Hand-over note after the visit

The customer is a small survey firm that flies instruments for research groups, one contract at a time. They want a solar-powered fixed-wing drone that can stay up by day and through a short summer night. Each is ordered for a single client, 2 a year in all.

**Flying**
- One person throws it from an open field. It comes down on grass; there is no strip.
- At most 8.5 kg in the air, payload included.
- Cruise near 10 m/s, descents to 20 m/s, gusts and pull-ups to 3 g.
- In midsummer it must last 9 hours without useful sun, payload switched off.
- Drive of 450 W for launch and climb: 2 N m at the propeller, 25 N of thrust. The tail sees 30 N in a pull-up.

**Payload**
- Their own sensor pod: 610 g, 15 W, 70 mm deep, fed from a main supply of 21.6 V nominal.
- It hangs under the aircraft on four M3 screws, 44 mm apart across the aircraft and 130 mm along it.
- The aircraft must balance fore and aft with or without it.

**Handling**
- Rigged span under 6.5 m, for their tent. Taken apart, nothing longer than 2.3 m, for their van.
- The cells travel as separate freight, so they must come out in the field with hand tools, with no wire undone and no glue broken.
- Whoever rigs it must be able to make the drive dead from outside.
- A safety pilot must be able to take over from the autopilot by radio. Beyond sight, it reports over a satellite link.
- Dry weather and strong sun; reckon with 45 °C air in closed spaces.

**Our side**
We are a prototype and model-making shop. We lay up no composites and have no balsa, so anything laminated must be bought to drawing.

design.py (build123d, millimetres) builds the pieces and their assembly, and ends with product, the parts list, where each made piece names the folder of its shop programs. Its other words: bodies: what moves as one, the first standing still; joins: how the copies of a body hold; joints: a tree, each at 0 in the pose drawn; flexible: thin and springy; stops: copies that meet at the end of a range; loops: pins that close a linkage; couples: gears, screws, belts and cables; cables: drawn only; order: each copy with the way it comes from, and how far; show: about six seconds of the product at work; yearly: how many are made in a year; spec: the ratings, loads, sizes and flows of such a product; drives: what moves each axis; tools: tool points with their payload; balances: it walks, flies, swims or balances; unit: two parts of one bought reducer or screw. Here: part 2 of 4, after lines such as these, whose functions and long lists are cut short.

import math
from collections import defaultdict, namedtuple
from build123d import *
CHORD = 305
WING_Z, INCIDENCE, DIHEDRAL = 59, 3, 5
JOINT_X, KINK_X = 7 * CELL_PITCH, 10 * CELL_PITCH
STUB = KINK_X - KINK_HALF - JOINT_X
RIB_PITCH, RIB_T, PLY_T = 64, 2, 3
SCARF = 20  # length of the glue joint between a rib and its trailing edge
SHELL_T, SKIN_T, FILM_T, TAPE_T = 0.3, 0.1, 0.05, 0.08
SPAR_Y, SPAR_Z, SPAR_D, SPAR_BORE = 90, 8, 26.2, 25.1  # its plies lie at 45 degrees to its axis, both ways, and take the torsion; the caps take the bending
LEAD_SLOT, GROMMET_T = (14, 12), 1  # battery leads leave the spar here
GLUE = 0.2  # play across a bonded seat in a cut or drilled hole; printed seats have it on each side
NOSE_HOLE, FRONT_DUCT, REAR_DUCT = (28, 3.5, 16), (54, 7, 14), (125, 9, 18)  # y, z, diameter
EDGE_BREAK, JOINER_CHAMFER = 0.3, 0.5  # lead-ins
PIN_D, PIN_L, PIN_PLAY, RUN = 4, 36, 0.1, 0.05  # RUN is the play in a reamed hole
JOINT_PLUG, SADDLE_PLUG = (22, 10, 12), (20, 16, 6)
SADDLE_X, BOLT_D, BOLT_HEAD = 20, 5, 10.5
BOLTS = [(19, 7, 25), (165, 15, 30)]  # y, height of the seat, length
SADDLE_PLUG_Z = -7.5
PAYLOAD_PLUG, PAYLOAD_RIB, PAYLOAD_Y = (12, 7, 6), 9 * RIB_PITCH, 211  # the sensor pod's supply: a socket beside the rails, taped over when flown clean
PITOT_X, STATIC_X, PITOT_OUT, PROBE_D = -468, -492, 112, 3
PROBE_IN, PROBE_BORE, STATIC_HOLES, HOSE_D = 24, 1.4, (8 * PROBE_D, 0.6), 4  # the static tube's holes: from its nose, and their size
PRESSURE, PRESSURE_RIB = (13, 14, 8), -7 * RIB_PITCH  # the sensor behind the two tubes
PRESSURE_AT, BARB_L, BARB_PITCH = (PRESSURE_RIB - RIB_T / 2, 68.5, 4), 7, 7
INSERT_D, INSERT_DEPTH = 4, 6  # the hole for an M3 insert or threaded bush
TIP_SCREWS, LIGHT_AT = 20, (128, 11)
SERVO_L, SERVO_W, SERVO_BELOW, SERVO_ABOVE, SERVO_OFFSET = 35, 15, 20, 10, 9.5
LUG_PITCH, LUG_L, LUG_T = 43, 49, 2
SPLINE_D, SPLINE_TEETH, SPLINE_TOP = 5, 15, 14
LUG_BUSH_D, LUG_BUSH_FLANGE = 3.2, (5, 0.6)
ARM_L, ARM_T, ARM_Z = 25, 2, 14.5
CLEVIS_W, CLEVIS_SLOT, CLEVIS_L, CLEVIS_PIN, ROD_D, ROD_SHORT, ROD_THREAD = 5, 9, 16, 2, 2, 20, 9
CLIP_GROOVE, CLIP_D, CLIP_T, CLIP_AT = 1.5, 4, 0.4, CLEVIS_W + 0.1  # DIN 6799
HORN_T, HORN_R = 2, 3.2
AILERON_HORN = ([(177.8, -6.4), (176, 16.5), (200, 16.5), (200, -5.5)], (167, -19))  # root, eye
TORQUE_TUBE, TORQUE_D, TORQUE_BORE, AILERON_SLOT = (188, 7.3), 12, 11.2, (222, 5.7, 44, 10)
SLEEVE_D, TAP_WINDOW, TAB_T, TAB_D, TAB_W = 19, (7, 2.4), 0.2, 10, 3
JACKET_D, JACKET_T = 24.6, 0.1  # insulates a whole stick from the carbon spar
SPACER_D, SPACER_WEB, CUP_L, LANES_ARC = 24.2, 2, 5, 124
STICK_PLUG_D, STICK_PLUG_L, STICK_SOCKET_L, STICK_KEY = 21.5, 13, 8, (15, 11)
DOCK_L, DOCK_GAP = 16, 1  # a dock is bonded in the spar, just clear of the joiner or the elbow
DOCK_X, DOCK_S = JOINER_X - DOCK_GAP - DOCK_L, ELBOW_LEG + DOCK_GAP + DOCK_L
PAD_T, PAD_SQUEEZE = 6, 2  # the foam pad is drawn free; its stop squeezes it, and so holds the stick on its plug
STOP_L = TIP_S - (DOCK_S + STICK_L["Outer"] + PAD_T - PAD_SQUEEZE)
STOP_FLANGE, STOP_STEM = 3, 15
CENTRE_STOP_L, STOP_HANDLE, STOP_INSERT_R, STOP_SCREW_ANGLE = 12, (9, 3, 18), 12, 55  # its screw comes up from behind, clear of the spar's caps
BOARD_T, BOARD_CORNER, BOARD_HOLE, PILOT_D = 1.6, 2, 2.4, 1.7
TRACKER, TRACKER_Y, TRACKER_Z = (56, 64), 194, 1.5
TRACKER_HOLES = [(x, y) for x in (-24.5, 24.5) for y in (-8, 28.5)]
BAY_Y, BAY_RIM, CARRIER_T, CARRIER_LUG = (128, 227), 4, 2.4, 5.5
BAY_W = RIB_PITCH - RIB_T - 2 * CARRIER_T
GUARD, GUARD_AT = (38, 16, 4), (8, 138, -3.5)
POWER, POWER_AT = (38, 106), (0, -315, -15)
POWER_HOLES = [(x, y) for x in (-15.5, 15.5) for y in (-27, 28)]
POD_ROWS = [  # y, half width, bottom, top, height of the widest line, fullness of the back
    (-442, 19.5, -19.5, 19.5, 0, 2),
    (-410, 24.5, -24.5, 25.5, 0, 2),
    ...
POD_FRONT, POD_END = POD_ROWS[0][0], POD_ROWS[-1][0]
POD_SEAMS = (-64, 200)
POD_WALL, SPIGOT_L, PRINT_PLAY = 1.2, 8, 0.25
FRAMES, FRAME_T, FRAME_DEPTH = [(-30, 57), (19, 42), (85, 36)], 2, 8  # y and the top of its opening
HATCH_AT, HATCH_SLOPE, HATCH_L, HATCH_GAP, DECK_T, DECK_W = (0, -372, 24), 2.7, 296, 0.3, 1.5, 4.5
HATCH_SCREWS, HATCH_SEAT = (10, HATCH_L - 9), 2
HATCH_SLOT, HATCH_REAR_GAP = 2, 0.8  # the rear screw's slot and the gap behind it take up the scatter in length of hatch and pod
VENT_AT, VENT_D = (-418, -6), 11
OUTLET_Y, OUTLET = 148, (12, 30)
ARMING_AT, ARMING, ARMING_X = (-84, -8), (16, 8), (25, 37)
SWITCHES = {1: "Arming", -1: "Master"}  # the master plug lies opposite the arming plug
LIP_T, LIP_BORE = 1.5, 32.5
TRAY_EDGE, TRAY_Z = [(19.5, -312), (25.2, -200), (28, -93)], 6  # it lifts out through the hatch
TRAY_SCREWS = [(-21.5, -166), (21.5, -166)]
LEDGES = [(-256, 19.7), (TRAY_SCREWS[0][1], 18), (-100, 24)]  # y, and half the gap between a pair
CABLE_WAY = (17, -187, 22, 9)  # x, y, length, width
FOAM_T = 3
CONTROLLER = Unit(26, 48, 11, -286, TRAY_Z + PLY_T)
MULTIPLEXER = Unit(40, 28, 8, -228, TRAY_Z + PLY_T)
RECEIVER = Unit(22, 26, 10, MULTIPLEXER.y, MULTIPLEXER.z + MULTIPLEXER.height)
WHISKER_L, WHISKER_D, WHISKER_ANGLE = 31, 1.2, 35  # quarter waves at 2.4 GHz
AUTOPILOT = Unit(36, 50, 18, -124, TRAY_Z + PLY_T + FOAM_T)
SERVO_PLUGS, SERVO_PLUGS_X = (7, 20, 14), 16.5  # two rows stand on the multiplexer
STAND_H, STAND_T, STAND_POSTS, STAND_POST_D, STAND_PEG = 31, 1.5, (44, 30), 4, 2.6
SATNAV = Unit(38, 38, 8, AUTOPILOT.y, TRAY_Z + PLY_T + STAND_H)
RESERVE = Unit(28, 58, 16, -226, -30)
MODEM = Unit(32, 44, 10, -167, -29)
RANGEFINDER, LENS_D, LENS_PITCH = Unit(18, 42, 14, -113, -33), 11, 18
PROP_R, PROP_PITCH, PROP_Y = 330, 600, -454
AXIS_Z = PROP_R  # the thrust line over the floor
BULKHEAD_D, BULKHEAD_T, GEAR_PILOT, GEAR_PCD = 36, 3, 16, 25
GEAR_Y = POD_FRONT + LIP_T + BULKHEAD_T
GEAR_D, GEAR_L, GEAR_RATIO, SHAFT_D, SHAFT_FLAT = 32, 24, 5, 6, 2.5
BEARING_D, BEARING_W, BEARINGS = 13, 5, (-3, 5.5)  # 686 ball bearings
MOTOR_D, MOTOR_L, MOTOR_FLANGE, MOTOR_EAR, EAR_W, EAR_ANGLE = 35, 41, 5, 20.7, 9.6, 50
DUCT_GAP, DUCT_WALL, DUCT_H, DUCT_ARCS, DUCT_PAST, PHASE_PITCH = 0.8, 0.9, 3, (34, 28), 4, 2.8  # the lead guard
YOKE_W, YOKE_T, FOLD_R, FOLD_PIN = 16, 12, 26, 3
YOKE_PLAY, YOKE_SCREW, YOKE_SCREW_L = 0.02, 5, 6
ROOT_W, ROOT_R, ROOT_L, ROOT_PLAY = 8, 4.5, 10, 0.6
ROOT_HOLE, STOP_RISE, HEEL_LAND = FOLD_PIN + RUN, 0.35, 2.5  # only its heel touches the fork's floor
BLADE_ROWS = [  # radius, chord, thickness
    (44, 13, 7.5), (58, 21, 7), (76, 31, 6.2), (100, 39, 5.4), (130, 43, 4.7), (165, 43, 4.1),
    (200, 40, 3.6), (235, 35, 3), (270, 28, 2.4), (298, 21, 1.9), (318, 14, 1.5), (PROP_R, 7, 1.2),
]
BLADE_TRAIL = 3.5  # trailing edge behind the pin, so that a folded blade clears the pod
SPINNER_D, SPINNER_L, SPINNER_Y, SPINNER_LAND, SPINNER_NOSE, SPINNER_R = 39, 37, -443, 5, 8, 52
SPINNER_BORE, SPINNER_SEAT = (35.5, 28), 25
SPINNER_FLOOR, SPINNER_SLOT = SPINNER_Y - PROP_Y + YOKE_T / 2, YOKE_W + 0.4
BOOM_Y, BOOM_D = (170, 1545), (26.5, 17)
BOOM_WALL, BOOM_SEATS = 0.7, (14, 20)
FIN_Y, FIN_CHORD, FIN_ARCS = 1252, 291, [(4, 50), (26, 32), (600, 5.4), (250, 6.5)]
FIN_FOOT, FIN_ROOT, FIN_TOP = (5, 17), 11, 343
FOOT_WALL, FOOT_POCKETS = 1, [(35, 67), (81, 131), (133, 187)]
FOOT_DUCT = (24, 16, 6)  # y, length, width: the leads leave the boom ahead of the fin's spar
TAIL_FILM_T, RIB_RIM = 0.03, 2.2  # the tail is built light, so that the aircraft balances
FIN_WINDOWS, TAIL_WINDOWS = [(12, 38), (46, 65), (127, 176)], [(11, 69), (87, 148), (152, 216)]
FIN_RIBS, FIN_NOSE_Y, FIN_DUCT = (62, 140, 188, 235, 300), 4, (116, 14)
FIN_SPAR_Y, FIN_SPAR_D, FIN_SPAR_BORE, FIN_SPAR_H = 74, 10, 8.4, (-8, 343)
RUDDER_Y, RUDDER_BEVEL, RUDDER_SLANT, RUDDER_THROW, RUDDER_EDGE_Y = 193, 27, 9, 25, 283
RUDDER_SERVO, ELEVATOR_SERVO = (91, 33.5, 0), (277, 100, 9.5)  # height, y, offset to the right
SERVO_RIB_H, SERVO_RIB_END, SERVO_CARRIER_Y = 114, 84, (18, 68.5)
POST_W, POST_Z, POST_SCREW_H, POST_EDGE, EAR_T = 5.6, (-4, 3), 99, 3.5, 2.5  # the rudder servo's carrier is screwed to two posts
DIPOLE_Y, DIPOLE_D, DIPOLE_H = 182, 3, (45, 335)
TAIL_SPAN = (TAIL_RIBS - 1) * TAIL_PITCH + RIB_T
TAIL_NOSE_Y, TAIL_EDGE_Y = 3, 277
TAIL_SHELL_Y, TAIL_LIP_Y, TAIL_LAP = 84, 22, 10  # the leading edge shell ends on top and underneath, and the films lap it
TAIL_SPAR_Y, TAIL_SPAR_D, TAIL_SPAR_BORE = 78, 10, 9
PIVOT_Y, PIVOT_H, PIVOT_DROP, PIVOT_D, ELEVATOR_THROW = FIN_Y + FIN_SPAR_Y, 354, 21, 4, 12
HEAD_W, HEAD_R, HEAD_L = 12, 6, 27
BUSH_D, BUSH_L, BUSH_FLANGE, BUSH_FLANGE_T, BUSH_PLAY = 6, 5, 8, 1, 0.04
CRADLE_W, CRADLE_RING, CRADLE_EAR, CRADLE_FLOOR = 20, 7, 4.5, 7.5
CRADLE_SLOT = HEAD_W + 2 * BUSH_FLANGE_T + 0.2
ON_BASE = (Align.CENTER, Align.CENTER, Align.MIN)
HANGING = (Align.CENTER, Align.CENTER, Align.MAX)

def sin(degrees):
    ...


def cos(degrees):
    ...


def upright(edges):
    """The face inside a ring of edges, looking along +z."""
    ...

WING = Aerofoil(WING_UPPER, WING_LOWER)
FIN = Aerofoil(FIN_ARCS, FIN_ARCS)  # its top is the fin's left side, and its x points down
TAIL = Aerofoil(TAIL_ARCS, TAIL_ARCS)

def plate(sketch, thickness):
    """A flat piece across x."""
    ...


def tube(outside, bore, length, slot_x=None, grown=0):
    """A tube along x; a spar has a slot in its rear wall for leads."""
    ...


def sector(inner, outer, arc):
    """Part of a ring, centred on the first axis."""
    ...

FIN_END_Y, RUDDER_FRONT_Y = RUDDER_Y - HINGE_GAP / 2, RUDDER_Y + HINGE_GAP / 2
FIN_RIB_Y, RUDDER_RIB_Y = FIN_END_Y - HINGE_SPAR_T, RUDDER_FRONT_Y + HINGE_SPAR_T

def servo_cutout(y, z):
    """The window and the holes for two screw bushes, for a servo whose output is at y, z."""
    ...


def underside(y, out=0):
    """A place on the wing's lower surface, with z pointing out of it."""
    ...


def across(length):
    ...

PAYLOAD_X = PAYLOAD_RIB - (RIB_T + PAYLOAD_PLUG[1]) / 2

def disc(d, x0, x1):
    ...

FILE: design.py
def string_holder(x0, x1, cups, lanes):
    """A length of a stick's frame, with a cup for a string at each of cups; between lanes its rear is open for tabs, fuses and wires."""
    with BuildPart() as piece:
        add(disc(SPACER_D, x0, x1))
        add([disc(SLEEVE_D + 2 * GLUE, x, x + CUP_L) for x in cups], mode=Mode.SUBTRACT)
        extrude(Plane.YZ.offset(lanes[0]) * sector(SLEEVE_D / 2, SPACER_D, LANES_ARC), amount=lanes[1] - lanes[0], mode=Mode.SUBTRACT)
    return piece.part


def make_cell_spacer():
    """Its web parts one string's plus from the next one's minus."""
    end = SPACER_WEB / 2 + CUP_L
    return string_holder(-end, end, (-end, SPACER_WEB / 2), (-end, end))


def make_stick_head():
    """Holds the stick's socket and its first string."""
    end = STICK_SOCKET_L + SPACER_WEB + CUP_L
    with BuildPart() as piece:
        add(string_holder(0, end, [end - CUP_L], (STICK_SOCKET_L, end)))
        add(disc(STICK_PLUG_D + 2 * GLUE, 0, STICK_SOCKET_L), mode=Mode.SUBTRACT)
    return piece.part


def make_stick_foot():
    start = -SPACER_WEB - CUP_L
    return string_holder(start, 0, [start], (start, -SPACER_WEB))


def make_battery_dock():
    """Holds the plug that a stick slides on to; the plug's leads leave through the window in its side."""
    with BuildPart() as piece:
        add(disc(SPAR_BORE - 2 * GLUE, -DOCK_L, 0))
        chamfer(piece.edges().sort_by(Axis.X)[0], JOINER_CHAMFER)
        add(disc(STICK_PLUG_D + 2 * GLUE, -STICK_PLUG_L, 0), mode=Mode.SUBTRACT)
        with Locations((-DOCK_L / 2, 0, 0)):
            Box(2 * STICK_PLUG_L - DOCK_L, SPAR_D, LEAD_SLOT[1] - 2 * GROMMET_T, align=(Align.CENTER, Align.MIN, Align.CENTER), mode=Mode.SUBTRACT)
    return piece.part


def make_stick_connector(length, male):
    """One half of a round keyed plug: its face on z = 0 and its body below."""
    with BuildPart() as piece:
        Cylinder(STICK_PLUG_D / 2, length, align=HANGING)
        with BuildSketch():
            Trapezoid(*(size + 0.2 * (not male) for size in STICK_KEY), 80)
        extrude(amount=4 if male else -4.2, mode=Mode.ADD if male else Mode.SUBTRACT)
        if male:
            chamfer(piece.edges().group_by(Axis.Z)[-1], 1)
    return piece.part


def make_battery_pad():
    return disc(SPACER_D, 0, PAD_T)


def make_centre_stop():
    """Plugs the centre spar behind its stick, and is screwed through the spar's wall. A hook in its handle draws the stick out."""
    length, thickness, height = STOP_HANDLE
    with BuildPart() as piece:
        add(disc(JACKET_D, *across(CENTRE_STOP_L)))
        chamfer(piece.edges().filter_by(GeomType.CIRCLE), JOINER_CHAMFER)
        with BuildSketch(Plane.XZ):
            with Locations(((CENTRE_STOP_L + length) / 2, 0)):
                Rectangle(length, height)
                Circle(2, mode=Mode.SUBTRACT)
        extrude(amount=thickness / 2, both=True)
        with Locations((0, 0, STOP_INSERT_R - INSERT_DEPTH)):
            Cylinder(INSERT_D / 2, JACKET_D, align=ON_BASE, mode=Mode.SUBTRACT)
    return piece.part


def make_battery_stop():
    """Reaches from the wing tip down the spar to the battery stick."""
    with BuildPart() as piece:
        with Locations((0, 0, -STOP_L), (0, 0, -STOP_FLANGE)):
            Cylinder(JACKET_D / 2, STOP_FLANGE, align=ON_BASE)
        chamfer(piece.edges().sort_by(Axis.Z)[0], 0.6)
        Cylinder(STOP_STEM / 2, STOP_L, align=HANGING)
        Cylinder(STOP_STEM / 2 - 1, STOP_L, align=HANGING, mode=Mode.SUBTRACT)
        with BuildSketch():
            Circle(SPAR_D / 2 + 1.5)
            SlotCenterToCenter(2 * TIP_SCREWS, 10)
            with GridLocations(2 * TIP_SCREWS, 0, 2, 1):
                Circle(1.7, mode=Mode.SUBTRACT)
        extrude(amount=STOP_FLANGE)
    return piece.part


def board(size, holes):
    with BuildPart() as piece:
        with BuildSketch():
            RectangleRounded(*size, BOARD_CORNER)
            with Locations(*holes):
                Circle(BOARD_HOLE / 2, mode=Mode.SUBTRACT)
        extrude(amount=BOARD_T)
    return piece.part


def make_tracker_board():
    return board(TRACKER, TRACKER_HOLES)


def make_power_board():
    return board(POWER, POWER_HOLES)


def make_tracker_carrier():
    """A frame between two ribs, open underneath. The tracker hangs on its four lugs, and the protection module under its shelf."""
    width, shelf, lugs = RIB_PITCH - RIB_T, GUARD_AT[2] + GUARD[2], TRACKER_Z + BOARD_T
    front, rear = WING.at(BAY_Y[0] - BAY_RIM, -1), WING.at(BAY_Y[1] + BAY_RIM, -1)
    with BuildSketch() as cheek:
        Polygon(front, rear, (rear[0], lugs), (front[0], lugs), align=None)
    with BuildPart() as piece:
        add(plate(cheek.sketch, width))
        with Locations((0, sum(BAY_Y) / 2, 0)):
            Box(BAY_W, BAY_Y[1] - BAY_Y[0], 30, mode=Mode.SUBTRACT)
        add(plate(WING.band(WING.s(CHORD, -1), WING.s(SPAR_Y, -1), -20, -CARRIER_T), BAY_W), mode=Mode.SUBTRACT)
        with Locations((0, GUARD_AT[1], shelf)):
            Box(BAY_W, GUARD[1] - 4, CARRIER_T, align=ON_BASE)
        for x, y in TRACKER_HOLES:
            with BuildSketch(Plane.XY.offset(lugs)):
                with Locations((x, TRACKER_Y + y)):
                    Circle(2.6)
                    Rectangle(width / 2 - abs(x), 5.2, align=(Align.MIN if x > 0 else Align.MAX, Align.CENTER))
                    Circle(PILOT_D / 2, mode=Mode.SUBTRACT)
            extrude(amount=CARRIER_LUG)
    return piece.part


# ================================================================ Pod
POD = Pos(0, 0, AXIS_Z)
WING_IN_POD = Pos(0, 0, WING_Z) * Rot(-INCIDENCE, 0, 0)
HATCH = Pos(*HATCH_AT) * Rot(HATCH_SLOPE, 0, 0)
AFT = Plane((0, 0, 0), x_dir=(1, 0, 0), z_dir=(0, 1, 0))


def pod_row(y):
    """The pod's sizes at y, on curves that pass through its rows and never overshoot them."""
    rates = [[(v - u) / (b[0] - a[0]) for u, v in zip(a, b)] for a, b in zip(POD_ROWS, POD_ROWS[1:])]
    slopes = [rates[0], *([2 * p * q / (p + q) if p * q > 0 else 0 for p, q in zip(a, b)] for a, b in zip(rates, rates[1:])), rates[-1]]
    k = max(sum(row[0] < y for row in POD_ROWS[:-1]) - 1, 0)
    step = POD_ROWS[k + 1][0] - POD_ROWS[k][0]
    t = (y - POD_ROWS[k][0]) / step
    return [
        (1 + 2 * t) * (1 - t) ** 2 * a + t * (1 - t) ** 2 * step * p + t * t * (3 - 2 * t) * b + t * t * (t - 1) * step * q
        for a, b, p, q in zip(POD_ROWS[k], POD_ROWS[k + 1], slopes[k], slopes[k + 1])
    ][1:]


def pod_section(y, wall):
    half, bottom, top, widest, fullness = pod_row(y)
    points = []
    for angle in range(-90, 270, 15):
        high, n = (top - widest, fullness) if sin(angle) > 0 else (widest - bottom, 2)
        reach = (abs(cos(angle)) ** n + abs(sin(angle)) ** n) ** (-1 / n)
        points.append(Vector((half - wall) * reach * cos(angle), y, widest + (high - wall) * reach * sin(angle)))
    return Wire([Edge.make_spline(points, periodic=True, parameters=list(range(len(points) + 1)))])


def pod_half_width(y, z):
    half, _, top, widest, n = pod_row(y)
    return half * (1 - ((z - widest) / (top - widest)) ** n) ** (1 / n)


def pod_body(y0, y1, wall=0):
    """The pod's solid shape between two stations, less a wall."""
    count = max(round((y1 - y0) / 20), 2)
    return Solid.make_loft([pod_section(y0 + (y1 - y0) * k / count, wall) for k in range(count + 1)])


def saddle(wall=0):
    """The room of the wing on the pod, grown by a wall."""
    end, out = WING.s(CHORD + 0.5 + wall, -1), FILM_T + wall
    nose, tail = WING.point(0, out), WING.point(end, out)
    corners = [nose, (nose[0] - 1, 40), (tail[0], 40), tail]
    edges = WING.edges(end, 0, out) + [Edge.make_line(a, b) for a, b in zip(corners, corners[1:])]
    return WING_IN_POD * plate(upright(edges), 100)


def pod_solid(y0, y1, wall=0):
    return pod_body(y0, y1, wall) - saddle(wall) if y1 > 0 and y0 < CHORD else pod_body(y0, y1, wall)


def pod_length(y0, y1, fittings, spigots=False):
    """A length of the shell, with fittings that reach into its wall, and spigots that enter its neighbours."""
    outer, inner = POD_WALL + PRINT_PLAY, 2 * POD_WALL + PRINT_PLAY
    past = -SPIGOT_L / 2 if spigots else 1
    with BuildPart() as room:
        add(pod_solid(y0 - past, y1 + past, POD_WALL))
        if spigots:
            add([pod_solid(y0 - SPIGOT_L - 1, y0 - past, inner), pod_solid(y1 + past, y1 + SPIGOT_L + 1, inner)])
        add(fittings, mode=Mode.SUBTRACT)
    with BuildPart() as length:
        add(pod_solid(y0, y1))
        if spigots:
            add([pod_solid(y0 - SPIGOT_L, y0, outer), pod_solid(y1, y1 + SPIGOT_L, outer)])
        add(room.part, mode=Mode.SUBTRACT)
    return length.part


def hatch_opening():
    """The opening in the deck, on the hatch's plane, with a tab for the rear screw."""
    stations = [2 * HATCH_SCREWS[0], *range(50, HATCH_L - 30, 45), HATCH_L - 3]
    edge = [(pod_half_width(HATCH_AT[1] + y, HATCH_AT[2] + y * sin(HATCH_SLOPE)) - DECK_W, y) for y in stations]
    with BuildSketch() as opening:
        Polygon(*edge, *[(-x, y) for x, y in edge[::-1]], align=None)
        with Locations((0, HATCH_L)):
            SlotCenterToCenter(2 * (HATCH_L - HATCH_SCREWS[1]), 13, rotation=90, mode=Mode.SUBTRACT)
    return opening.sketch


def make_pod_nose():
    with BuildPart() as fittings:
        with Locations((0, POD_FRONT + 2, 0)):  # the bulkhead's seat
            Box(60, 8, 60)
        with Locations(HATCH * Pos(0, HATCH_L / 2, 0)):  # the deck
            Box(90, HATCH_L + 4, DECK_T, align=HANGING)
        with Locations(*[HATCH * Pos(0, y, 0) for y in HATCH_SCREWS]):
            Cylinder(4.2, 5, align=HANGING)
        with Locations(Pos(*POWER_AT)), Locations(*POWER_HOLES):
            Cylinder(2.7, 25, align=HANGING)
        for unit in (RESERVE, MODEM):
            with Locations((0, unit.y, unit.z)), GridLocations(0, unit.length - 14, 1, 2):
                Box(60, 4, 15, align=HANGING)
        with Locations((0, RANGEFINDER.y, RANGEFINDER.z)):
            Box(RANGEFINDER.width, RANGEFINDER.length, 10, align=HANGING)
        for y, clear in LEDGES:
            with Locations((0, y, TRAY_Z)), GridLocations(2 * clear + 20, 0, 2, 1):
                Box(20, 7, 8, align=HANGING)
        with Locations(*[(side * ARMING_X[1], *ARMING_AT) for side in SWITCHES]):
            Box(14, ARMING[0] + 3, ARMING[1] + 3)
    with BuildPart() as piece:
        add(pod_length(POD_FRONT, POD_SEAMS[0], fittings.part))
        with Locations(HATCH * Pos(0, HATCH_L / 2, 0)):
            Box(90, HATCH_L, 50, align=ON_BASE, mode=Mode.SUBTRACT)
        extrude(HATCH * Pos(0, 0, 1) * hatch_opening(), amount=-DECK_T - 1.1, mode=Mode.SUBTRACT)
        with Locations(*[HATCH * Pos(0, y, 0) for y in HATCH_SCREWS]):
            Hole(INSERT_D / 2, INSERT_DEPTH)
        with Locations(AFT.offset(POD_FRONT)):
            Hole(LIP_BORE / 2, 7)
        with Locations(AFT.offset(POD_FRONT + LIP_T)):
            Cylinder(BULKHEAD_D / 2 + PRINT_PLAY, 6, align=ON_BASE, mode=Mode.SUBTRACT)
        with Locations(Pos(*POWER_AT)), Locations(*POWER_HOLES):
            Hole(PILOT_D / 2, 5.5)
        with Locations(*[(x, y, TRAY_Z) for x, y in TRAY_SCREWS]):
            Hole(PILOT_D / 2, 9)
        with Locations((0, RANGEFINDER.y, RANGEFINDER.z)), GridLocations(0, LENS_PITCH, 1, 2):
            Hole(LENS_D / 2 + 0.3, 10)
        with Locations(*[(side * ARMING_X[1], *ARMING_AT) for side in SWITCHES]):
            Box(20, ARMING[0] + 2 * GLUE, ARMING[1] + 2 * GLUE, mode=Mode.SUBTRACT)
        with Locations(Plane.YZ * Pos(*VENT_AT)):
            Hole(VENT_D / 2, 40)
    return piece.part


def hatch_seats(d):
    """On the hatch's plane: a round at the front screw, which locates the hatch, and a slot at the rear one."""
    with BuildSketch() as seats:
        with Locations((0, HATCH_SCREWS[0])):
            Circle(d / 2)
        with Locations((0, HATCH_SCREWS[1])):
            SlotCenterToCenter(HATCH_SLOT, d, rotation=90)
    return seats.sketch


def make_hatch():
    y0, y1 = HATCH_AT[1] - 8, POD_SEAMS[0]
    with BuildPart() as fittings:
        with Locations(HATCH * Pos(0, HATCH_L / 2, 0)):
            Box(90, HATCH_L + 30, 2 * DECK_T)
        extrude(HATCH * hatch_seats(9), amount=40)  # the screws' bosses
    with BuildPart() as piece:
        add(pod_length(y0, y1, fittings.part))
        with Locations(HATCH * Pos(0, (HATCH_GAP + HATCH_L - HATCH_REAR_GAP) / 2, 0)):
            Box(90, HATCH_L - HATCH_GAP - HATCH_REAR_GAP, 50, align=ON_BASE, mode=Mode.INTERSECT)
        extrude(HATCH * Pos(0, 0, -1) * hatch_opening(), amount=DECK_T + 1.1, mode=Mode.SUBTRACT)
        extrude(HATCH * Pos(0, 0, HATCH_SEAT) * hatch_seats(6.4), amount=40, mode=Mode.SUBTRACT)
        extrude(HATCH * Pos(0, 0, HATCH_SEAT) * hatch_seats(3.4), amount=-5, mode=Mode.SUBTRACT)
    return piece.part


INSERT_M5 = 8  # length of the wing bolts' inserts


def insert_top(bolt):
    _, seat, length = bolt
    return seat - length + INSERT_M5 - 1


def make_pod_middle():
    with BuildPart() as fittings:
        for y, top in FRAMES:  # ring frames, where the thrower grips and the belly lands
            half, bottom = pod_row(y)[:2]
            with BuildSketch(Plane.XZ.offset(-y)):
                Rectangle(90, 150)
                with Locations((0, (top + bottom + FRAME_DEPTH) / 2)):
                    Ellipse(half - FRAME_DEPTH, (top - bottom - FRAME_DEPTH) / 2, mode=Mode.SUBTRACT)
            extrude(amount=FRAME_T / 2, both=True)
        with Locations(AFT.offset(BOOM_Y[0] - FRAME_T)):  # the boom's front seat
            Box(80, 130, FRAME_T, align=ON_BASE)
            Cylinder(BOOM_D[0] / 2 + 2, FRAME_T + BOOM_SEATS[0], align=ON_BASE)
        for bolt in BOLTS:  # a former and a boss under each wing bolt
            with Locations(WING_IN_POD * Pos(0, bolt[0], insert_top(bolt) - INSERT_M5 - 1)):
                Cylinder(6.5, 20, align=ON_BASE)
                Box(90, 3, 20, align=ON_BASE)
        with Locations(WING_IN_POD * Pos(0, REAR_DUCT[0], SADDLE_PLUG_Z - 3)):
            Box(SADDLE_PLUG[0] + 4, SADDLE_PLUG[1] + 4, 8)
    with BuildPart() as piece:
        add(pod_length(*POD_SEAMS, fittings.part, spigots=True))
        for bolt in BOLTS:
            with Locations(WING_IN_POD * Pos(0, bolt[0], insert_top(bolt) - INSERT_M5)):
                Cylinder(3, 20, align=ON_BASE, mode=Mode.SUBTRACT)
                Hole(BOLT_D / 2 + 0.1, 2)
        with Locations(WING_IN_POD * Pos(0, REAR_DUCT[0], SADDLE_PLUG_Z)):
            Box(SADDLE_PLUG[0] + 2 * GLUE, SADDLE_PLUG[1] + 2 * GLUE, 20, mode=Mode.SUBTRACT)
        with Locations(AFT.offset(BOOM_Y[0])):
            Cylinder(BOOM_D[0] / 2 + GLUE, BOOM_SEATS[0] + 1, align=ON_BASE, mode=Mode.SUBTRACT)
            Cylinder(BOOM_D[0] / 2 - 2, FRAME_T + 1, align=HANGING, mode=Mode.SUBTRACT)
        with BuildSketch():
            with Locations((0, OUTLET_Y)):
                SlotOverall(OUTLET[1], OUTLET[0], rotation=90)
        extrude(amount=-40, mode=Mode.SUBTRACT)
    return piece.part


def boom_radius(y):
    return (BOOM_D[0] + (BOOM_D[1] - BOOM_D[0]) * (y - BOOM_Y[0]) / (BOOM_Y[1] - BOOM_Y[0])) / 2


def boom_cone(y0, y1, grown):
    return Solid.make_cone(boom_radius(y0) + grown, boom_radius(y1) + grown, y1 - y0, AFT.offset(y0))


def make_tail_cone():
    with BuildPart() as fittings:  # the boom's rear seat
        with Locations(AFT.offset(POD_END - BOOM_SEATS[1])):
            Box(80, 80, BOOM_SEATS[1] + 5, align=ON_BASE)
    with BuildPart() as piece:
        add(pod_length(POD_SEAMS[1], POD_END, fittings.part))
        add(boom_cone(POD_END - BOOM_SEATS[1] - 1, POD_END + 1, GLUE), mode=Mode.SUBTRACT)
    return piece.part


def make_tray():
    with BuildPart() as piece:
        with BuildSketch() as outline:
            Polygon(*TRAY_EDGE, *[(-x, y) for x, y in TRAY_EDGE[::-1]], align=None)
            fillet(outline.vertices(), 3)
            with Locations(*TRAY_SCREWS):
                Circle(BOARD_HOLE / 2, mode=Mode.SUBTRACT)
            with Locations((0, CABLE_WAY[1])), GridLocations(2 * CABLE_WAY[0], 0, 2, 1):
                SlotOverall(*CABLE_WAY[2:], rotation=90, mode=Mode.SUBTRACT)
            with Locations((0, SATNAV.y)), GridLocations(*STAND_POSTS, 2, 2):
                Circle(STAND_PEG / 2 + GLUE, mode=Mode.SUBTRACT)
            for unit, rim in ((CONTROLLER, 12), (AUTOPILOT, 18)):
                with Locations((0, unit.y)):
                    RectangleRounded(unit.width - rim, unit.length - rim, 5, mode=Mode.SUBTRACT)
        extrude(amount=PLY_T)
    return piece.part


def make_damper(unit):
    with BuildPart() as piece:
        with BuildSketch():
            RectangleRounded(unit.width, unit.length, 3)
        extrude(amount=FOAM_T)
    return piece.part


def make_aerial_stand():
    """Stands on the tray astride the autopilot, clear of its plugs."""
    with BuildPart() as piece:
        with BuildSketch(Plane.XY.offset(STAND_H - STAND_T)):
            RectangleRounded(STAND_POSTS[0] + STAND_POST_D + 1, SATNAV.length, 3)
            RectangleRounded(SATNAV.width - 14, SATNAV.length - 14, 3, mode=Mode.SUBTRACT)
        extrude(amount=STAND_T)
        with GridLocations(*STAND_POSTS, 2, 2):
            Cylinder(STAND_POST_D / 2, STAND_H, align=ON_BASE)
            Cylinder(STAND_PEG / 2, PLY_T, align=HANGING)
    return piece.part


def make_case(width, length, height, *_):
    """A bought unit in its case."""
    with BuildPart() as piece:
        with BuildSketch():
            RectangleRounded(width, length, 2)
        extrude(amount=height)
        chamfer(piece.edges().group_by(Axis.Z)[-1], 0.8)
    return piece.part


def make_multiplexer():
    """With its two rows of servo plugs."""
    with BuildPart() as piece:
        add(make_case(*MULTIPLEXER))
        with Locations((0, 0, MULTIPLEXER.height)), GridLocations(2 * SERVO_PLUGS_X, 0, 2, 1):
            Box(*SERVO_PLUGS, align=ON_BASE)
    return piece.part


def make_plugged(unit, plugs, ends):
    """A unit with a row of plugs in its front (-1) or its rear end (1)."""
    with BuildPart() as piece:
        add(make_case(*unit))
        with Locations(*[(0, end * (unit.length + plugs[1]) / 2, unit.height / 2) for end in ends]):
            Box(*plugs)
    return piece.part


def make_radio_receiver():
    with BuildPart() as piece:
        add(make_case(*RECEIVER))
        for side in (1, -1):
            with Locations(Plane((3 * side, 1 - RECEIVER.length / 2, RECEIVER.height - 3), z_dir=(side * sin(WHISKER_ANGLE), -cos(WHISKER_ANGLE), 0))):
                Cylinder(WHISKER_D / 2, WHISKER_L + 1, align=ON_BASE)
    return piece.part


def make_dipole():
    return disc(DIPOLE_D, -DIPOLE_H[1], -DIPOLE_H[0])


def make_pressure_sensor():
    """Its two barbs point forward, along -x."""
    with BuildPart() as piece:
        add(make_case(*PRESSURE))
        with Locations(Plane.YZ.offset(-PRESSURE[0] / 2) * Pos(0, PRESSURE[2] / 2)), GridLocations(BARB_PITCH, 0, 2, 1):
            Cylinder(PROBE_D / 2, BARB_L, align=HANGING)
            Cylinder(PROBE_BORE / 2, BARB_L, align=HANGING, mode=Mode.SUBTRACT)
    return piece.part


def make_rangefinder():
    with BuildPart() as piece:
        add(make_case(*RANGEFINDER))
        with GridLocations(0, LENS_PITCH, 1, 2):
            Cylinder(LENS_D / 2, 5, align=HANGING)
    return piece.part


def make_connector(size, male):
    """One half of a keyed plug: its face on z = 0 and its body below."""
    width, depth, length = size
    with BuildPart() as piece:
        Box(width, depth, length, align=HANGING)
        with BuildSketch():
            Trapezoid(width - 4 + 0.2 * (not male), depth - 4 + 0.2 * (not male), 80)
        extrude(amount=4 if male else -4.2, mode=Mode.ADD if male else Mode.SUBTRACT)
    return piece.part


def make_probe(out, nose=0.6):
    with BuildPart() as piece:
        with Locations((0, 0, -PROBE_IN)):
            Cylinder(PROBE_D / 2, out + PROBE_IN, align=ON_BASE)
        fillet(piece.edges().sort_by(Axis.Z)[-1], nose)
    return piece.part


def make_pitot_tube():
    """Open at its nose, for the total pressure."""
    with BuildPart() as piece:
        add(make_probe(PITOT_OUT))
        Hole(PROBE_BORE / 2)
    return piece.part


def make_static_tube():
    """Shut at its nose; four holes in its side take the static pressure."""
    back, d = STATIC_HOLES
    with BuildPart() as piece:
        add(make_probe(PITOT_OUT, 1.4))
        with Locations((0, 0, PITOT_OUT - PROBE_D)):
            Cylinder(PROBE_BORE / 2, PITOT_OUT + PROBE_IN, align=HANGING, mode=Mode.SUBTRACT)
        with Locations(*[Plane((0, 0, PITOT_OUT - back), z_dir=way) for way in ((1, 0, 0), (0, 1, 0))]):
            Cylinder(d / 2, 2 * PROBE_D, mode=Mode.SUBTRACT)
    return piece.part


def make_light():
    with BuildPart() as piece:
        Cylinder(2.5, 8.6, align=ON_BASE)
        fillet(piece.edges().sort_by(Axis.Z)[-1], 2.4)
        Cylinder(2.9, 1, align=ON_BASE)
        Box(3, 0.5, 4, align=HANGING)
    return piece.part


# ================================================================ Drive: z points aft from the gearbox's face
GEAR_SCREWS = [(GEAR_PCD / 2 * cos(a), GEAR_PCD / 2 * sin(a)) for a in range(45, 360, 90)]
SHOULDER_Z = PROP_Y + YOKE_T / 2 - GEAR_Y
SHAFT_END = SHOULDER_Z - YOKE_T + 0.5
CARRIER_FRONT = BEARINGS[1] + BEARING_W


def turned(*corners):
    """A solid of revolution about z through (radius, z) corners."""
    with BuildPart() as piece:
        with BuildSketch(Plane.XZ):
            Polygon(*corners, align=None)
        revolve(axis=Axis.Z)
    return piece.part


def make_bulkhead():
    with BuildPart() as piece:
        Cylinder(BULKHEAD_D / 2, BULKHEAD_T, align=ON_BASE)
        chamfer(piece.edges().filter_by(GeomType.CIRCLE), EDGE_BREAK)
        Hole((GEAR_PILOT + RUN) / 2)
        with Locations(*GEAR_SCREWS):
            Hole(1.7)
    return piece.part


def make_gearbox_housing():
    seat, ring = BEARING_D / 2, GEAR_D / 2 - 3
    with BuildPart() as piece:
        add(turned(
            (seat, -BULKHEAD_T), (GEAR_PILOT / 2, -BULKHEAD_T), (GEAR_PILOT / 2, 0), (GEAR_D / 2, 0), (GEAR_D / 2, GEAR_L), (ring, GEAR_L),
            (ring, CARRIER_FRONT), (seat, CARRIER_FRONT), (seat, BEARINGS[1]), (seat - 1, BEARINGS[1]),
            (seat - 1, BEARINGS[0] + BEARING_W), (seat, BEARINGS[0] + BEARING_W),
        ))
        with Locations(*GEAR_SCREWS):
            Hole(1.5, 7)
    return piece.part


def make_gearbox_output():
    """The planet carrier and its shaft, which has a flat for the yoke's screw and a tapped end."""
    r, collar, carrier = SHAFT_D / 2, 4, GEAR_D / 2 - 4
    with BuildPart() as piece:
        add(turned(
            (0, SHAFT_END + 10), (1.5, SHAFT_END + 10), (1.5, SHAFT_END), (r - 0.3, SHAFT_END), (r, SHAFT_END + 0.3), (r, SHOULDER_Z), (collar, SHOULDER_Z),
            (collar, BEARINGS[0]), (r, BEARINGS[0]), (r, CARRIER_FRONT), (collar, CARRIER_FRONT), (collar, CARRIER_FRONT + 1), (carrier, CARRIER_FRONT + 1),
            (carrier, GEAR_L - 1), (collar, GEAR_L - 1), (collar, GEAR_L - 9), (0, GEAR_L - 9),
        ))
        with Locations((SHAFT_FLAT + 1, 0, SHAFT_END)):
            Box(2, SHAFT_D, YOKE_T - 2, align=ON_BASE, mode=Mode.SUBTRACT)
    return piece.part


def make_bearing_ring(inner):
    low, high = (SHAFT_D / 2, 4.6) if inner else (4.7, BEARING_D / 2)
    return turned((low, 0), (high, 0), (high, BEARING_W), (low, BEARING_W))


def make_sun_pinion():
    return turned((2, GEAR_L - 8), (3.5, GEAR_L - 8), (3.5, GEAR_L - 0.5), (2, GEAR_L - 0.5))


def make_motor_stator():
    core, back = MOTOR_D / 2 - 3.2, GEAR_L + MOTOR_L - 5
    with BuildPart() as piece:
        add(turned(
            (2.05, GEAR_L), (MOTOR_D / 2, GEAR_L), (MOTOR_D / 2, GEAR_L + MOTOR_FLANGE), (5, GEAR_L + MOTOR_FLANGE),
            (5, GEAR_L + MOTOR_FLANGE + 3), (core, GEAR_L + MOTOR_FLANGE + 3), (core, back), (2.05, back),
        ))
        with Locations((-MOTOR_EAR + 1.3, 0, GEAR_L)):  # the three phase terminals
            Box(5.6, EAR_W, MOTOR_FLANGE, align=ON_BASE)
    return piece.part


def make_motor_rotor():
    r, front, back = MOTOR_D / 2, GEAR_L + MOTOR_FLANGE + 1, GEAR_L + MOTOR_L
    with BuildPart() as piece:
        add(turned((0, GEAR_L - 8), (2, GEAR_L - 8), (2, back - 4), (r - 2.8, back - 4), (r - 2.8, front), (r, front), (r, back - 3), (r - 3, back), (0, back)))
        with Locations((0, 0, back)), PolarLocations(9, 6):
            Hole(3, 4.5)
    return piece.part


DUCT_END = GEAR_L + MOTOR_L + DUCT_PAST

def make_lead_guard():
    """A collar on the motor's flange, notched for the terminals, and a closed duct that takes the phase leads past the spinning bell."""
    clear, front = MOTOR_D / 2 + DUCT_GAP, GEAR_L + MOTOR_FLANGE + GLUE
    floor, behind_ear = clear + DUCT_WALL, Pos(0, 0, front) * Rot(0, 0, 180)
    with BuildPart() as piece:
        with Locations((0, 0, GEAR_L)):
            Cylinder(floor + GLUE, MOTOR_FLANGE + 2.5, align=ON_BASE)
        with Locations((-MOTOR_EAR, 0, front)):
            Box(EAR_W, EAR_W + 2 * GLUE, 2 * MOTOR_FLANGE, align=HANGING, mode=Mode.SUBTRACT)
        extrude(behind_ear * sector(MOTOR_D / 2, floor + DUCT_H + DUCT_WALL, DUCT_ARCS[0]), amount=DUCT_END - front)
        extrude(behind_ear * sector(floor, floor + DUCT_H, DUCT_ARCS[1]), amount=DUCT_END - front, mode=Mode.SUBTRACT)
        Hole(MOTOR_D / 2 + GLUE)
        with Locations((0, 0, front)):
            Cylinder(clear, MOTOR_L, align=ON_BASE, mode=Mode.SUBTRACT)
    return piece.part


FORK_FLOOR = FOLD_R - ROOT_R - STOP_RISE - RUN


def make_yoke():
    """The shaft runs along y; a blade swings in the fork at each end of z."""
    with BuildPart() as piece:
        with BuildSketch(Plane.YZ):
            SlotCenterToCenter(2 * FOLD_R, YOKE_T, rotation=90)
            with GridLocations(0, 2 * FOLD_R, 1, 2):
                Circle((FOLD_PIN + RUN) / 2, mode=Mode.SUBTRACT)
        extrude(amount=YOKE_W / 2, both=True)
        with Locations(*[(0, 0, way * (FORK_FLOOR + YOKE_T / 2)) for way in (1, -1)]):
            Box(ROOT_W + ROOT_PLAY, 2 * YOKE_T, YOKE_T, mode=Mode.SUBTRACT)
        with Locations(AFT):
            Hole((SHAFT_D + YOKE_PLAY) / 2)
        with Locations(Plane.YZ):  # tapped for the set screw
            Cylinder(YOKE_SCREW / 2, YOKE_W, align=ON_BASE, mode=Mode.SUBTRACT)
    return piece.part


def blade_section(radius, chord, thickness, angle):
    """A cambered section, set at its angle, with its trailing edge just behind the pin."""
    points, shaped = [], min((chord - thickness) / 15, 1)
    for turn in range(0, 360, 20):
        along = cos(turn)
        u, v = along * chord / 2, sin(turn) * thickness / 2 * (1 - 0.3 * shaped * along) + 0.04 * shaped * chord * (1 - along**2)
        points.append(Vector(u * cos(angle) + v * sin(angle), u * sin(angle) - v * cos(angle), radius - FOLD_R))
    shift = Vector(0, BLADE_TRAIL - max(point.Y for point in points), 0) * shaped
    return Wire([Edge.make_spline([point + shift for point in points], periodic=True, parameters=list(range(len(points) + 1)))])


def make_blade():
    """The pin is on x, in a brass bush. The heel stops it open; folded, it lies on the pod."""
    # The shop moulds no composites, so a propeller maker moulds the carbon blades
    heel = [(x, -ROOT_R - STOP_RISE) for x in (-ROOT_R, HEEL_LAND - ROOT_R)]
    sections = [blade_section(FOLD_R + ROOT_L, ROOT_W - 0.2, ROOT_W - 0.2, 65)]
    sections += [blade_section(r, chord, thickness, math.degrees(math.atan(PROP_PITCH / (2 * math.pi * r)))) for r, chord, thickness in BLADE_ROWS]
    with BuildPart() as piece:
        with BuildSketch(Plane.YZ):
            with BuildLine():
                Polyline((ROOT_R, 0), (ROOT_R, ROOT_L), (-ROOT_R, ROOT_L), *heel, (0, -ROOT_R))
                RadiusArc((0, -ROOT_R), (ROOT_R, 0), -ROOT_R)
            make_face()
            Circle(ROOT_HOLE / 2, mode=Mode.SUBTRACT)
        extrude(amount=ROOT_W / 2, both=True)
        add(Solid.make_loft(sections))
    return piece.part


def make_spinner():
    with BuildPart() as piece:
        with BuildSketch(Plane.XZ):
            with BuildLine():
                nose, shoulder = (SPINNER_NOSE / 2, SPINNER_L), (SPINNER_D / 2, SPINNER_LAND)
                Polyline(
                    nose, (3, SPINNER_L), (3, SPINNER_SEAT), (1.7, SPINNER_SEAT), (1.7, SPINNER_FLOOR),
                    (SPINNER_BORE[1] / 2, SPINNER_FLOOR), (SPINNER_BORE[0] / 2, 0), (SPINNER_D / 2, 0), shoulder,
                )
                RadiusArc(shoulder, nose, -SPINNER_R)
            make_face()
        revolve(axis=Axis.Z)
        Box(SPINNER_SLOT, 2 * SPINNER_D, SPINNER_FLOOR, align=ON_BASE, mode=Mode.SUBTRACT)
    return piece.part


# ================================================================ Tail: in the fin's pieces x points down
FIN_ON_POD = Pos(0, FIN_Y, 0) * Rot(0, 90, 0)


def make_boom():
    with BuildPart() as piece:
        add(boom_cone(*BOOM_Y, 0))
        add(boom_cone(BOOM_Y[0] - 1, BOOM_Y[1] + 1, -BOOM_WALL), mode=Mode.SUBTRACT)
        with BuildSketch():
            with Locations((0, FIN_Y + FOOT_DUCT[0])):
                SlotOverall(FOOT_DUCT[1] + 2, FOOT_DUCT[2] + 2, rotation=90)  # wider than the foot's duct, so that no lead rubs on carbon
        extrude(amount=BOOM_D[0], mode=Mode.SUBTRACT)
        with Locations((0, PIVOT_Y, 0)):
            Hole((FIN_SPAR_D + GLUE) / 2)
    return piece.part


def make_fin_foot():
    """The fin's root, hollowed to sit on the boom."""
    top, height = Plane.YZ.offset(-FIN_FOOT[1]), FIN_FOOT[1] - FIN_FOOT[0]

    def boom(grown):
        return FIN_ON_POD.inverse() * boom_cone(FIN_Y - 1, FIN_Y + FIN_CHORD, grown)

    with BuildPart() as pockets:
        for ends in FOOT_POCKETS:
            extrude(top * FIN.hollow(*ends, FOOT_WALL), amount=height - FOOT_WALL)
        add(boom(GLUE / 2 + FOOT_WALL), mode=Mode.SUBTRACT)
    with BuildPart() as piece:
        extrude(top * FIN.face(0, FIN_END_Y), amount=height)
        add(pockets.part, mode=Mode.SUBTRACT)
        with Locations(Plane.YZ * Pos(FIN_SPAR_Y, 0)):
            Hole((FIN_SPAR_D + 2 * GLUE) / 2, 30)
        with BuildSketch(Plane.YZ):
            with Locations((FOOT_DUCT[0], 0)):
                SlotOverall(*FOOT_DUCT[1:])
        extrude(amount=-30, mode=Mode.SUBTRACT)
        add(boom(GLUE / 2), mode=Mode.SUBTRACT)
    return piece.part


def fin_outline(holes=(), windows=(), hollows=(), rear=FIN_RIB_Y):
    with BuildSketch() as outline:
        add(FIN.face(FIN_NOSE_Y, rear))
        for ends in hollows:
            add(FIN.hollow(*ends, RIB_RIM), mode=Mode.SUBTRACT)
        for y, z, d in holes:
            with Locations((y, z)):
                Circle(d / 2, mode=Mode.SUBTRACT)
        for y, z, length, height in windows:
            with Locations((y, z)):
                Rectangle(length, height, mode=Mode.SUBTRACT)
    return outline.sketch


FIN_HOLES = [(FIN_SPAR_Y, 0, FIN_SPAR_D + GLUE), (FIN_DUCT[0], 0, FIN_DUCT[1]), (DIPOLE_Y, 0, DIPOLE_D + GLUE)]


def make_fin_rib():
    return plate(fin_outline(FIN_HOLES, hollows=FIN_WINDOWS), RIB_T)


POSTS_Y = [RUDDER_SERVO[1] + SERVO_OFFSET + way * LUG_PITCH / 2 for way in (-1, 1)]
SERVO_CARRIER_H = RUDDER_SERVO[0] + PLY_T / 2


def make_fin_servo_rib():
    """A half rib from the nose strip to the spar. Two posts hang from it, behind the fin's cover."""
    screw = SERVO_RIB_H - POST_SCREW_H
    with BuildPart() as piece:
        add(plate(fin_outline(FIN_HOLES[:1], rear=SERVO_RIB_END), PLY_T))
        with BuildSketch(Plane.XY.offset(POST_Z[0])):
            with Locations(*[(0, y) for y in POSTS_Y]):
                Rectangle(screw + POST_EDGE, POST_W, align=(Align.MIN, Align.CENTER))
            with Locations(*[(screw, y) for y in POSTS_Y]):
                Circle(PILOT_D / 2, mode=Mode.SUBTRACT)
        extrude(amount=POST_Z[1] - POST_Z[0])
    return piece.part


def make_servo_carrier():
    """Comes out through the fin's cover with the rudder servo on it, once the screws in its two ears are undone."""
    cutout, screw = servo_cutout(*RUDDER_SERVO[1:]), SERVO_CARRIER_H - POST_SCREW_H
    with BuildSketch() as outline:
        add(FIN.hollow(*SERVO_CARRIER_Y, 0.6))
        for y, z, length, height in cutout["windows"]:
            with Locations((y, z)):
                Rectangle(length, height, mode=Mode.SUBTRACT)
        for y, z, d in cutout["holes"]:
            with Locations((y, z)):
                Circle((d + GLUE) / 2, mode=Mode.SUBTRACT)
    with BuildPart() as piece:
        add(plate(outline.sketch, PLY_T))
        with BuildSketch(Plane.XY.offset(POST_Z[1])):
            with Locations(*[(0, y) for y in POSTS_Y]):
                Rectangle(POST_EDGE - screw, POST_W, align=(Align.MAX, Align.CENTER))
            with Locations(*[(screw, y) for y in POSTS_Y]):
                Circle(BOARD_HOLE / 2, mode=Mode.SUBTRACT)
        extrude(amount=EAR_T)
    return piece.part


def make_fin_cap():
    return plate(fin_outline(windows=[(FIN_SPAR_Y, 0, 2 * HEAD_R + GLUE, HEAD_W + GLUE)]), RIB_T)


def make_elevator_servo_plate():
    """Stands between two fin ribs; the servo's output is on z."""
    top, bottom = ELEVATOR_SERVO[0] - FIN_RIBS[-1] + RIB_T / 2, ELEVATOR_SERVO[0] - FIN_RIBS[-2] - RIB_T / 2
    with BuildPart() as piece:
        with BuildSketch():
            with Locations(((top + bottom) / 2, 0)):
                Rectangle(bottom - top, 30)
            with Locations((SERVO_OFFSET, 0)):
                Rectangle(SERVO_L + 0.4, SERVO_W + 0.4, mode=Mode.SUBTRACT)
                with GridLocations(LUG_PITCH, 0, 2, 1):
                    Circle((LUG_BUSH_D + GLUE) / 2, mode=Mode.SUBTRACT)
        extrude(amount=-PLY_T)
    return piece.part


def make_rudder_rib():
    return plate(FIN.face(RUDDER_RIB_Y, RUDDER_EDGE_Y, RUDDER_BEVEL, SCARF), RIB_T)


def make_fin_spar():
    return tube(FIN_SPAR_D, FIN_SPAR_BORE, FIN_SPAR_H[1] - FIN_SPAR_H[0])


HEAD_BORE = HEAD_L - (PIVOT_H - FIN_SPAR_H[1]) + 1


def make_fin_head():
    """Caps the fin's spar and carries the tailplane's two bushes on x."""
    with BuildPart() as piece:
        with BuildSketch(Plane.YZ):
            Circle(HEAD_R)
            Rectangle(2 * HEAD_R, HEAD_L, align=(Align.CENTER, Align.MAX))
            Circle(BUSH_D / 2, mode=Mode.SUBTRACT)
        extrude(amount=HEAD_W / 2, both=True)
        with Locations((0, 0, -HEAD_L)):
            Cylinder((FIN_SPAR_D + GLUE) / 2, HEAD_BORE, align=ON_BASE, mode=Mode.SUBTRACT)
    return piece.part


def make_pivot_bush():
    with BuildPart() as piece:
        Cylinder((BUSH_D - BUSH_PLAY) / 2, BUSH_L, align=ON_BASE)
        chamfer(piece.edges().sort_by(Axis.Z)[-1], EDGE_BREAK)
        Cylinder(BUSH_FLANGE / 2, BUSH_FLANGE_T, align=HANGING)
        Hole((PIVOT_D + RUN) / 2)
    return piece.part


def make_tail_cradle():
    """Rings the tailplane's spar; its two ears hold the pivot screw."""
    lean = math.degrees(math.asin((CRADLE_RING - CRADLE_EAR) / PIVOT_DROP))
    ear, ring = (CRADLE_EAR * cos(lean), -CRADLE_EAR * sin(lean)), (CRADLE_RING * cos(lean), PIVOT_DROP - CRADLE_RING * sin(lean))
    with BuildPart() as piece:
        with BuildSketch(Plane.YZ):
            Polygon(ear, ring, (-ring[0], ring[1]), (-ear[0], ear[1]), align=None)
            Circle(CRADLE_EAR)
            Circle((PIVOT_D + RUN) / 2, mode=Mode.SUBTRACT)
            with Locations((0, PIVOT_DROP)):
                Circle(CRADLE_RING)
                Circle((TAIL_SPAR_D + GLUE) / 2, mode=Mode.SUBTRACT)
        extrude(amount=CRADLE_W / 2, both=True)
        with Locations((0, 0, CRADLE_FLOOR)):
            Box(CRADLE_SLOT, 30, 30, align=HANGING, mode=Mode.SUBTRACT)
    return piece.part


def make_tail_spar():
    return tube(TAIL_SPAR_D, TAIL_SPAR_BORE, TAIL_SPAN)


def tail_rib(hollows=()):
    with BuildSketch() as outline:
        add(TAIL.face(TAIL.at(TAIL_NOSE_Y, 1, -SKIN_T)[0], TAIL_EDGE_Y, scarf=SCARF))
        add(TAIL.rebate(TAIL_SHELL_Y, TAIL_LIP_Y, SKIN_T), mode=Mode.SUBTRACT)
        for ends in hollows:
            add(TAIL.hollow(*ends, RIB_RIM), mode=Mode.SUBTRACT)
        with Locations((TAIL_SPAR_Y, 0)):
            Circle((TAIL_SPAR_D + GLUE) / 2, mode=Mode.SUBTRACT)
    return plate(outline.sketch, RIB_T)


def make_tail_rib():
    return tail_rib(TAIL_WINDOWS)


def make_tail_end_rib():
    """Closes each tip, and carries the horn beside the cradle."""
    return tail_rib()


# ================================================================ Servos and linkages
def make_horn(root, eye):
    """A control horn: a root that is bonded to a rib, and a neck that runs out to the eye."""
    towards = (Vector(eye) - (Vector(root[0]) + Vector(root[-1])) / 2).normalized()
    sides = [Vector(eye) + towards.rotate(Axis.Z, turn) * HORN_R for turn in (-90, 90)]
    last, first = sorted(sides, key=lambda side: (side - Vector(root[0])).length)
    with BuildSketch() as outline:
        with BuildLine():
            Polyline(last, *root, first)
            ThreePointArc(first, Vector(eye) + towards * HORN_R, last)
        make_face()
        with Locations(eye):
            Circle((CLEVIS_PIN + RUN) / 2, mode=Mode.SUBTRACT)
    return plate(outline.sketch, HORN_T)


def make_aileron_horn():
    """Its root rings the torque tube."""
    with BuildPart() as piece:
        add(make_horn(*AILERON_HORN))
        with Locations(Plane.YZ * Pos(*TORQUE_TUBE)):
            Hole((TORQUE_D + GLUE) / 2)
    return piece.part


def spline():
    with BuildSketch() as teeth:
        Polygon(*[Vector(SPLINE_D / 2 - 0.3 * (k % 2), 0).rotate(Axis.Z, 180 * k / SPLINE_TEETH) for k in range(2 * SPLINE_TEETH)], align=None)
    return teeth.sketch


def make_servo_case():
    """The output is on z, and the lugs bear on z = 0."""
    with BuildPart() as piece:
        with BuildSketch(Plane.XY.offset(-SERVO_BELOW)):
            with Locations((SERVO_OFFSET, 0)):
                RectangleRounded(SERVO_L, SERVO_W, 1.5)
        extrude(amount=SERVO_BELOW + SERVO_ABOVE)
        with BuildSketch():
            with Locations((SERVO_OFFSET, 0)):
                RectangleRounded(LUG_L, SERVO_W - 4, 2)
                with GridLocations(LUG_PITCH, 0, 2, 1):
                    Circle(1.1, mode=Mode.SUBTRACT)
        extrude(amount=LUG_T)
        with Locations((0, 0, SERVO_ABOVE)):
            Hole(SPLINE_D / 2 + RUN, 7)
    return piece.part


def make_servo_output():
    with BuildPart() as piece:
        with Locations((0, 0, SERVO_ABOVE + 1)):
            Cylinder(SPLINE_D / 2, 7.9, align=HANGING)
        extrude(Pos(0, 0, SERVO_ABOVE + 1) * spline(), amount=SPLINE_TOP - SERVO_ABOVE - 1)
        with Locations((0, 0, SPLINE_TOP)):
            Hole(1.25, 5)
    return piece.part


def make_servo_arm():
    top = ARM_Z + ARM_T / 2
    with BuildPart() as piece:
        with BuildSketch(Plane.XY.offset(top)):
            Polygon((0, 3.5), (0, -3.5), (ARM_L, -2.5), (ARM_L, 2.5), align=None)
            with Locations((ARM_L, 0)):
                Circle(2.5)
                Circle((CLEVIS_PIN + RUN) / 2, mode=Mode.SUBTRACT)
        extrude(amount=-ARM_T)
        with Locations((0, 0, top)):
            Cylinder(4, top - SERVO_ABOVE - 1, align=HANGING)
            Hole(1.35)
        extrude(Pos(0, 0, SPLINE_TOP) * spline(), amount=-5, mode=Mode.SUBTRACT)
    return piece.part


def make_clevis():
    """Its pin is on z, and the rod screws in along x."""
    with BuildPart() as piece:
        with BuildSketch():
            Circle(CLEVIS_W / 2)
            Rectangle(CLEVIS_SLOT + 1.5, CLEVIS_W, align=(Align.MIN, Align.CENTER))
            Circle(CLEVIS_PIN / 2, mode=Mode.SUBTRACT)
        extrude(amount=CLEVIS_W / 2, both=True)
        with Locations(Plane.YZ.offset(CLEVIS_SLOT)):
            Cylinder(2.1, CLEVIS_L - CLEVIS_SLOT, align=ON_BASE)
            Cylinder(ROD_D / 2, CLEVIS_L - CLEVIS_SLOT, align=ON_BASE, mode=Mode.SUBTRACT)
        Box(2 * CLEVIS_SLOT, 2 * CLEVIS_W, ARM_T + 0.2, mode=Mode.SUBTRACT)
    return piece.part


def make_pushrod(name):
    with BuildPart() as piece:
        with Locations(Plane.YZ):
            Cylinder(ROD_D / 2, RODS[name], align=ON_BASE)
    return piece.part


# ================================================================ Standard parts
def make_screw(d, length, head, height, socket):
    """A socket screw whose head bears on z = 0; a low head is domed."""
    with BuildPart() as piece:
        Cylinder(head / 2, height, align=ON_BASE)
        fillet(piece.edges().sort_by(Axis.Z)[-1], 0.75 * height if height < d else 0.1 * d)
        Cylinder(d / 2, length, align=HANGING)
        chamfer(piece.edges().sort_by(Axis.Z)[0], 0.12 * d)
        with BuildSketch(Plane.XY.offset(height)):
            RegularPolygon(socket / 2, 6, major_radius=False)
        extrude(amount=-0.55 * height, mode=Mode.SUBTRACT)
    return piece.part


def make_set_screw(d, length, dog=(0, 0)):
    """With a flat point, or a dog point of this diameter and length."""
    with BuildPart() as piece:
        Cylinder(d / 2, length - dog[1], align=HANGING)
        chamfer(piece.edges().sort_by(Axis.Z)[0], 0.12 * d)
        if dog[0]:
            Cylinder(dog[0] / 2, length, align=HANGING)
        with BuildSketch():
            RegularPolygon(d / 4, 6, major_radius=False)
        extrude(amount=-0.4 * length, mode=Mode.SUBTRACT)
    return piece.part


def make_shoulder_screw(d, length, thread, thread_l):
    with BuildPart() as piece:
        add(make_screw(thread, length + thread_l, d + 2.5, 2, d / 2 + 0.5))
        Cylinder(d / 2, length, align=HANGING)
    return piece.part


def make_clevis_pin():
    """Its head bears on z = 0, and its end is grooved for a clip."""
    r, groove, back, end = CLEVIS_PIN / 2, CLIP_GROOVE / 2, -CLIP_AT - CLIP_T - RUN, -CLIP_AT - 1.2
    return turned((0, 0.6), (1.7, 0.6), (1.7, 0), (r, 0), (r, -CLIP_AT), (groove, -CLIP_AT), (groove, back), (r, back), (r, end + 0.3), (r - 0.3, end), (0, end))


def make_clip():
    with BuildPart() as piece:
        with BuildSketch():
            Circle(CLIP_D / 2)
            Circle(CLIP_GROOVE / 2, mode=Mode.SUBTRACT)
            Rectangle(CLIP_D, 0.85 * CLIP_GROOVE, align=(Align.MIN, Align.CENTER), mode=Mode.SUBTRACT)
        extrude(amount=CLIP_T)
    return piece.part


def make_insert(d, length):
    return turned((d / 2, 0), (d / 2, -length), (d / 2 + 0.5, -length), (d / 2 + 0.5, 0))


def make_lug_bush():
    """Its flange bears on z = 0."""
    flange, height = LUG_BUSH_FLANGE
    return turned((1, height), (1, -PLY_T), (LUG_BUSH_D / 2, -PLY_T), (LUG_BUSH_D / 2, 0), (flange / 2, 0), (flange / 2, height))


def make_nut(d, flats, height, collar=0):
    """A collar holds the nylon insert."""
    with BuildPart() as piece:
        with BuildSketch():
            RegularPolygon(flats / 2, 6, major_radius=False)
        extrude(amount=height)
        if collar:
            with Locations((0, 0, height)):
                Cone(0.47 * flats, 0.4 * flats, collar, align=ON_BASE)
        Hole(d / 2)
    return piece.part


# ================================================================ Where each copy goes, what holds it, and in which order
PLACES, BODIES = defaultdict(list), defaultdict(list, airframe=[])
JOINS, JOINTS, LOOPS, DRIVES, RODS, CABLES = [], [], [], [], {}, []
LEFT, AFTWARD, UP = Vector(1, 0, 0), Vector(0, 1, 0), Vector(0, 0, 1)
SIDES = {1: "left", -1: "right"}


def point(frame, *xyz):
    return (frame * Pos(*xyz)).position


def heading(frame, way):
    return point(frame, way) - frame.position


def facing(origin, z_dir, x_dir=None):
    return Plane(origin, x_dir=x_dir, z_dir=z_dir).location


def listed(vector):
    return [round(value, 5) for value in vector]


def join(some, others, how="glue"):
    JOINS.extend([one, other, how] for one in some for other in others)


class Bench:
    """A group that is built aside. Places and ways are given in its frame; a way is where a piece comes from."""

    def __init__(self, name, frame, body="airframe"):
        self.name, self.frame, self.body, self.steps = name, frame, body, []

    def place(self, piece, *places, body=None):
        names = [f"{piece}-{len(PLACES[piece]) + k + 1}" for k in range(len(places))]
        PLACES[piece] += [self.frame * place for place in places]
        BODIES[body or self.body] += names
        return names

    def put(self, names, way=None, travel=60):
        self.steps.append({"put": list(names)} | ({"from": listed(heading(self.frame, way)), "travel": travel} if way else {}))

    def fit(self, piece, *places, way=None, travel=60, on=(), how="glue", body=None):
        names = self.place(piece, *places, body=body)
        self.put(names, way, travel)
        join(names, on, how)
        return names

    def lower(self, names, aft, rise=0):
        """Brings a piece down through the pod's hatch, and forward to its place."""
        moves = [(0, 0, rise), (0, aft, 0), (0, 0, 110)]
        self.steps.append({"put": list(names), "path": [list(move) for move in moves if any(move)]})

    def aside(self, group):
        self.steps.append({"group": group.name, "steps": group.steps})
        return [f"@{group.name}"]

    def take(self, group, way=None, travel=60):
        self.put(self.aside(group), way, travel)


WING_FRAME = POD * WING_IN_POD
FIN_FRAME = POD * FIN_ON_POD
TAIL_FRAME = POD * Pos(0, PIVOT_Y - TAIL_SPAR_Y, PIVOT_H + PIVOT_DROP)
STUB_X = JOINT_X + STUB / 2


def stub_frame(side):
    return WING_FRAME * Pos(side * STUB_X, 0, 0)


def raised_frame(side, angle=DIHEDRAL):
    return WING_FRAME * Pos(side * KINK_X, 0, SPAR_Z) * Rot(0, -side * angle, 0) * Pos(0, 0, -SPAR_Z)


def along(*stations):
    return [Pos(x, 0, 0) for x in stations]


def on_spar(x, way=1):
    """A place on the spar's axis, with x along way and y aft."""
    return Pos(x, SPAR_Y, SPAR_Z) * Rot(0, 0 if way > 0 else 180, 0)


CENTRE_DOCK = on_spar(DOCK_X, -1)
PAYLOAD_SOCKET = Pos(PAYLOAD_X, 0, 0) * underside(PAYLOAD_Y) * Rot(0, 0, -90)
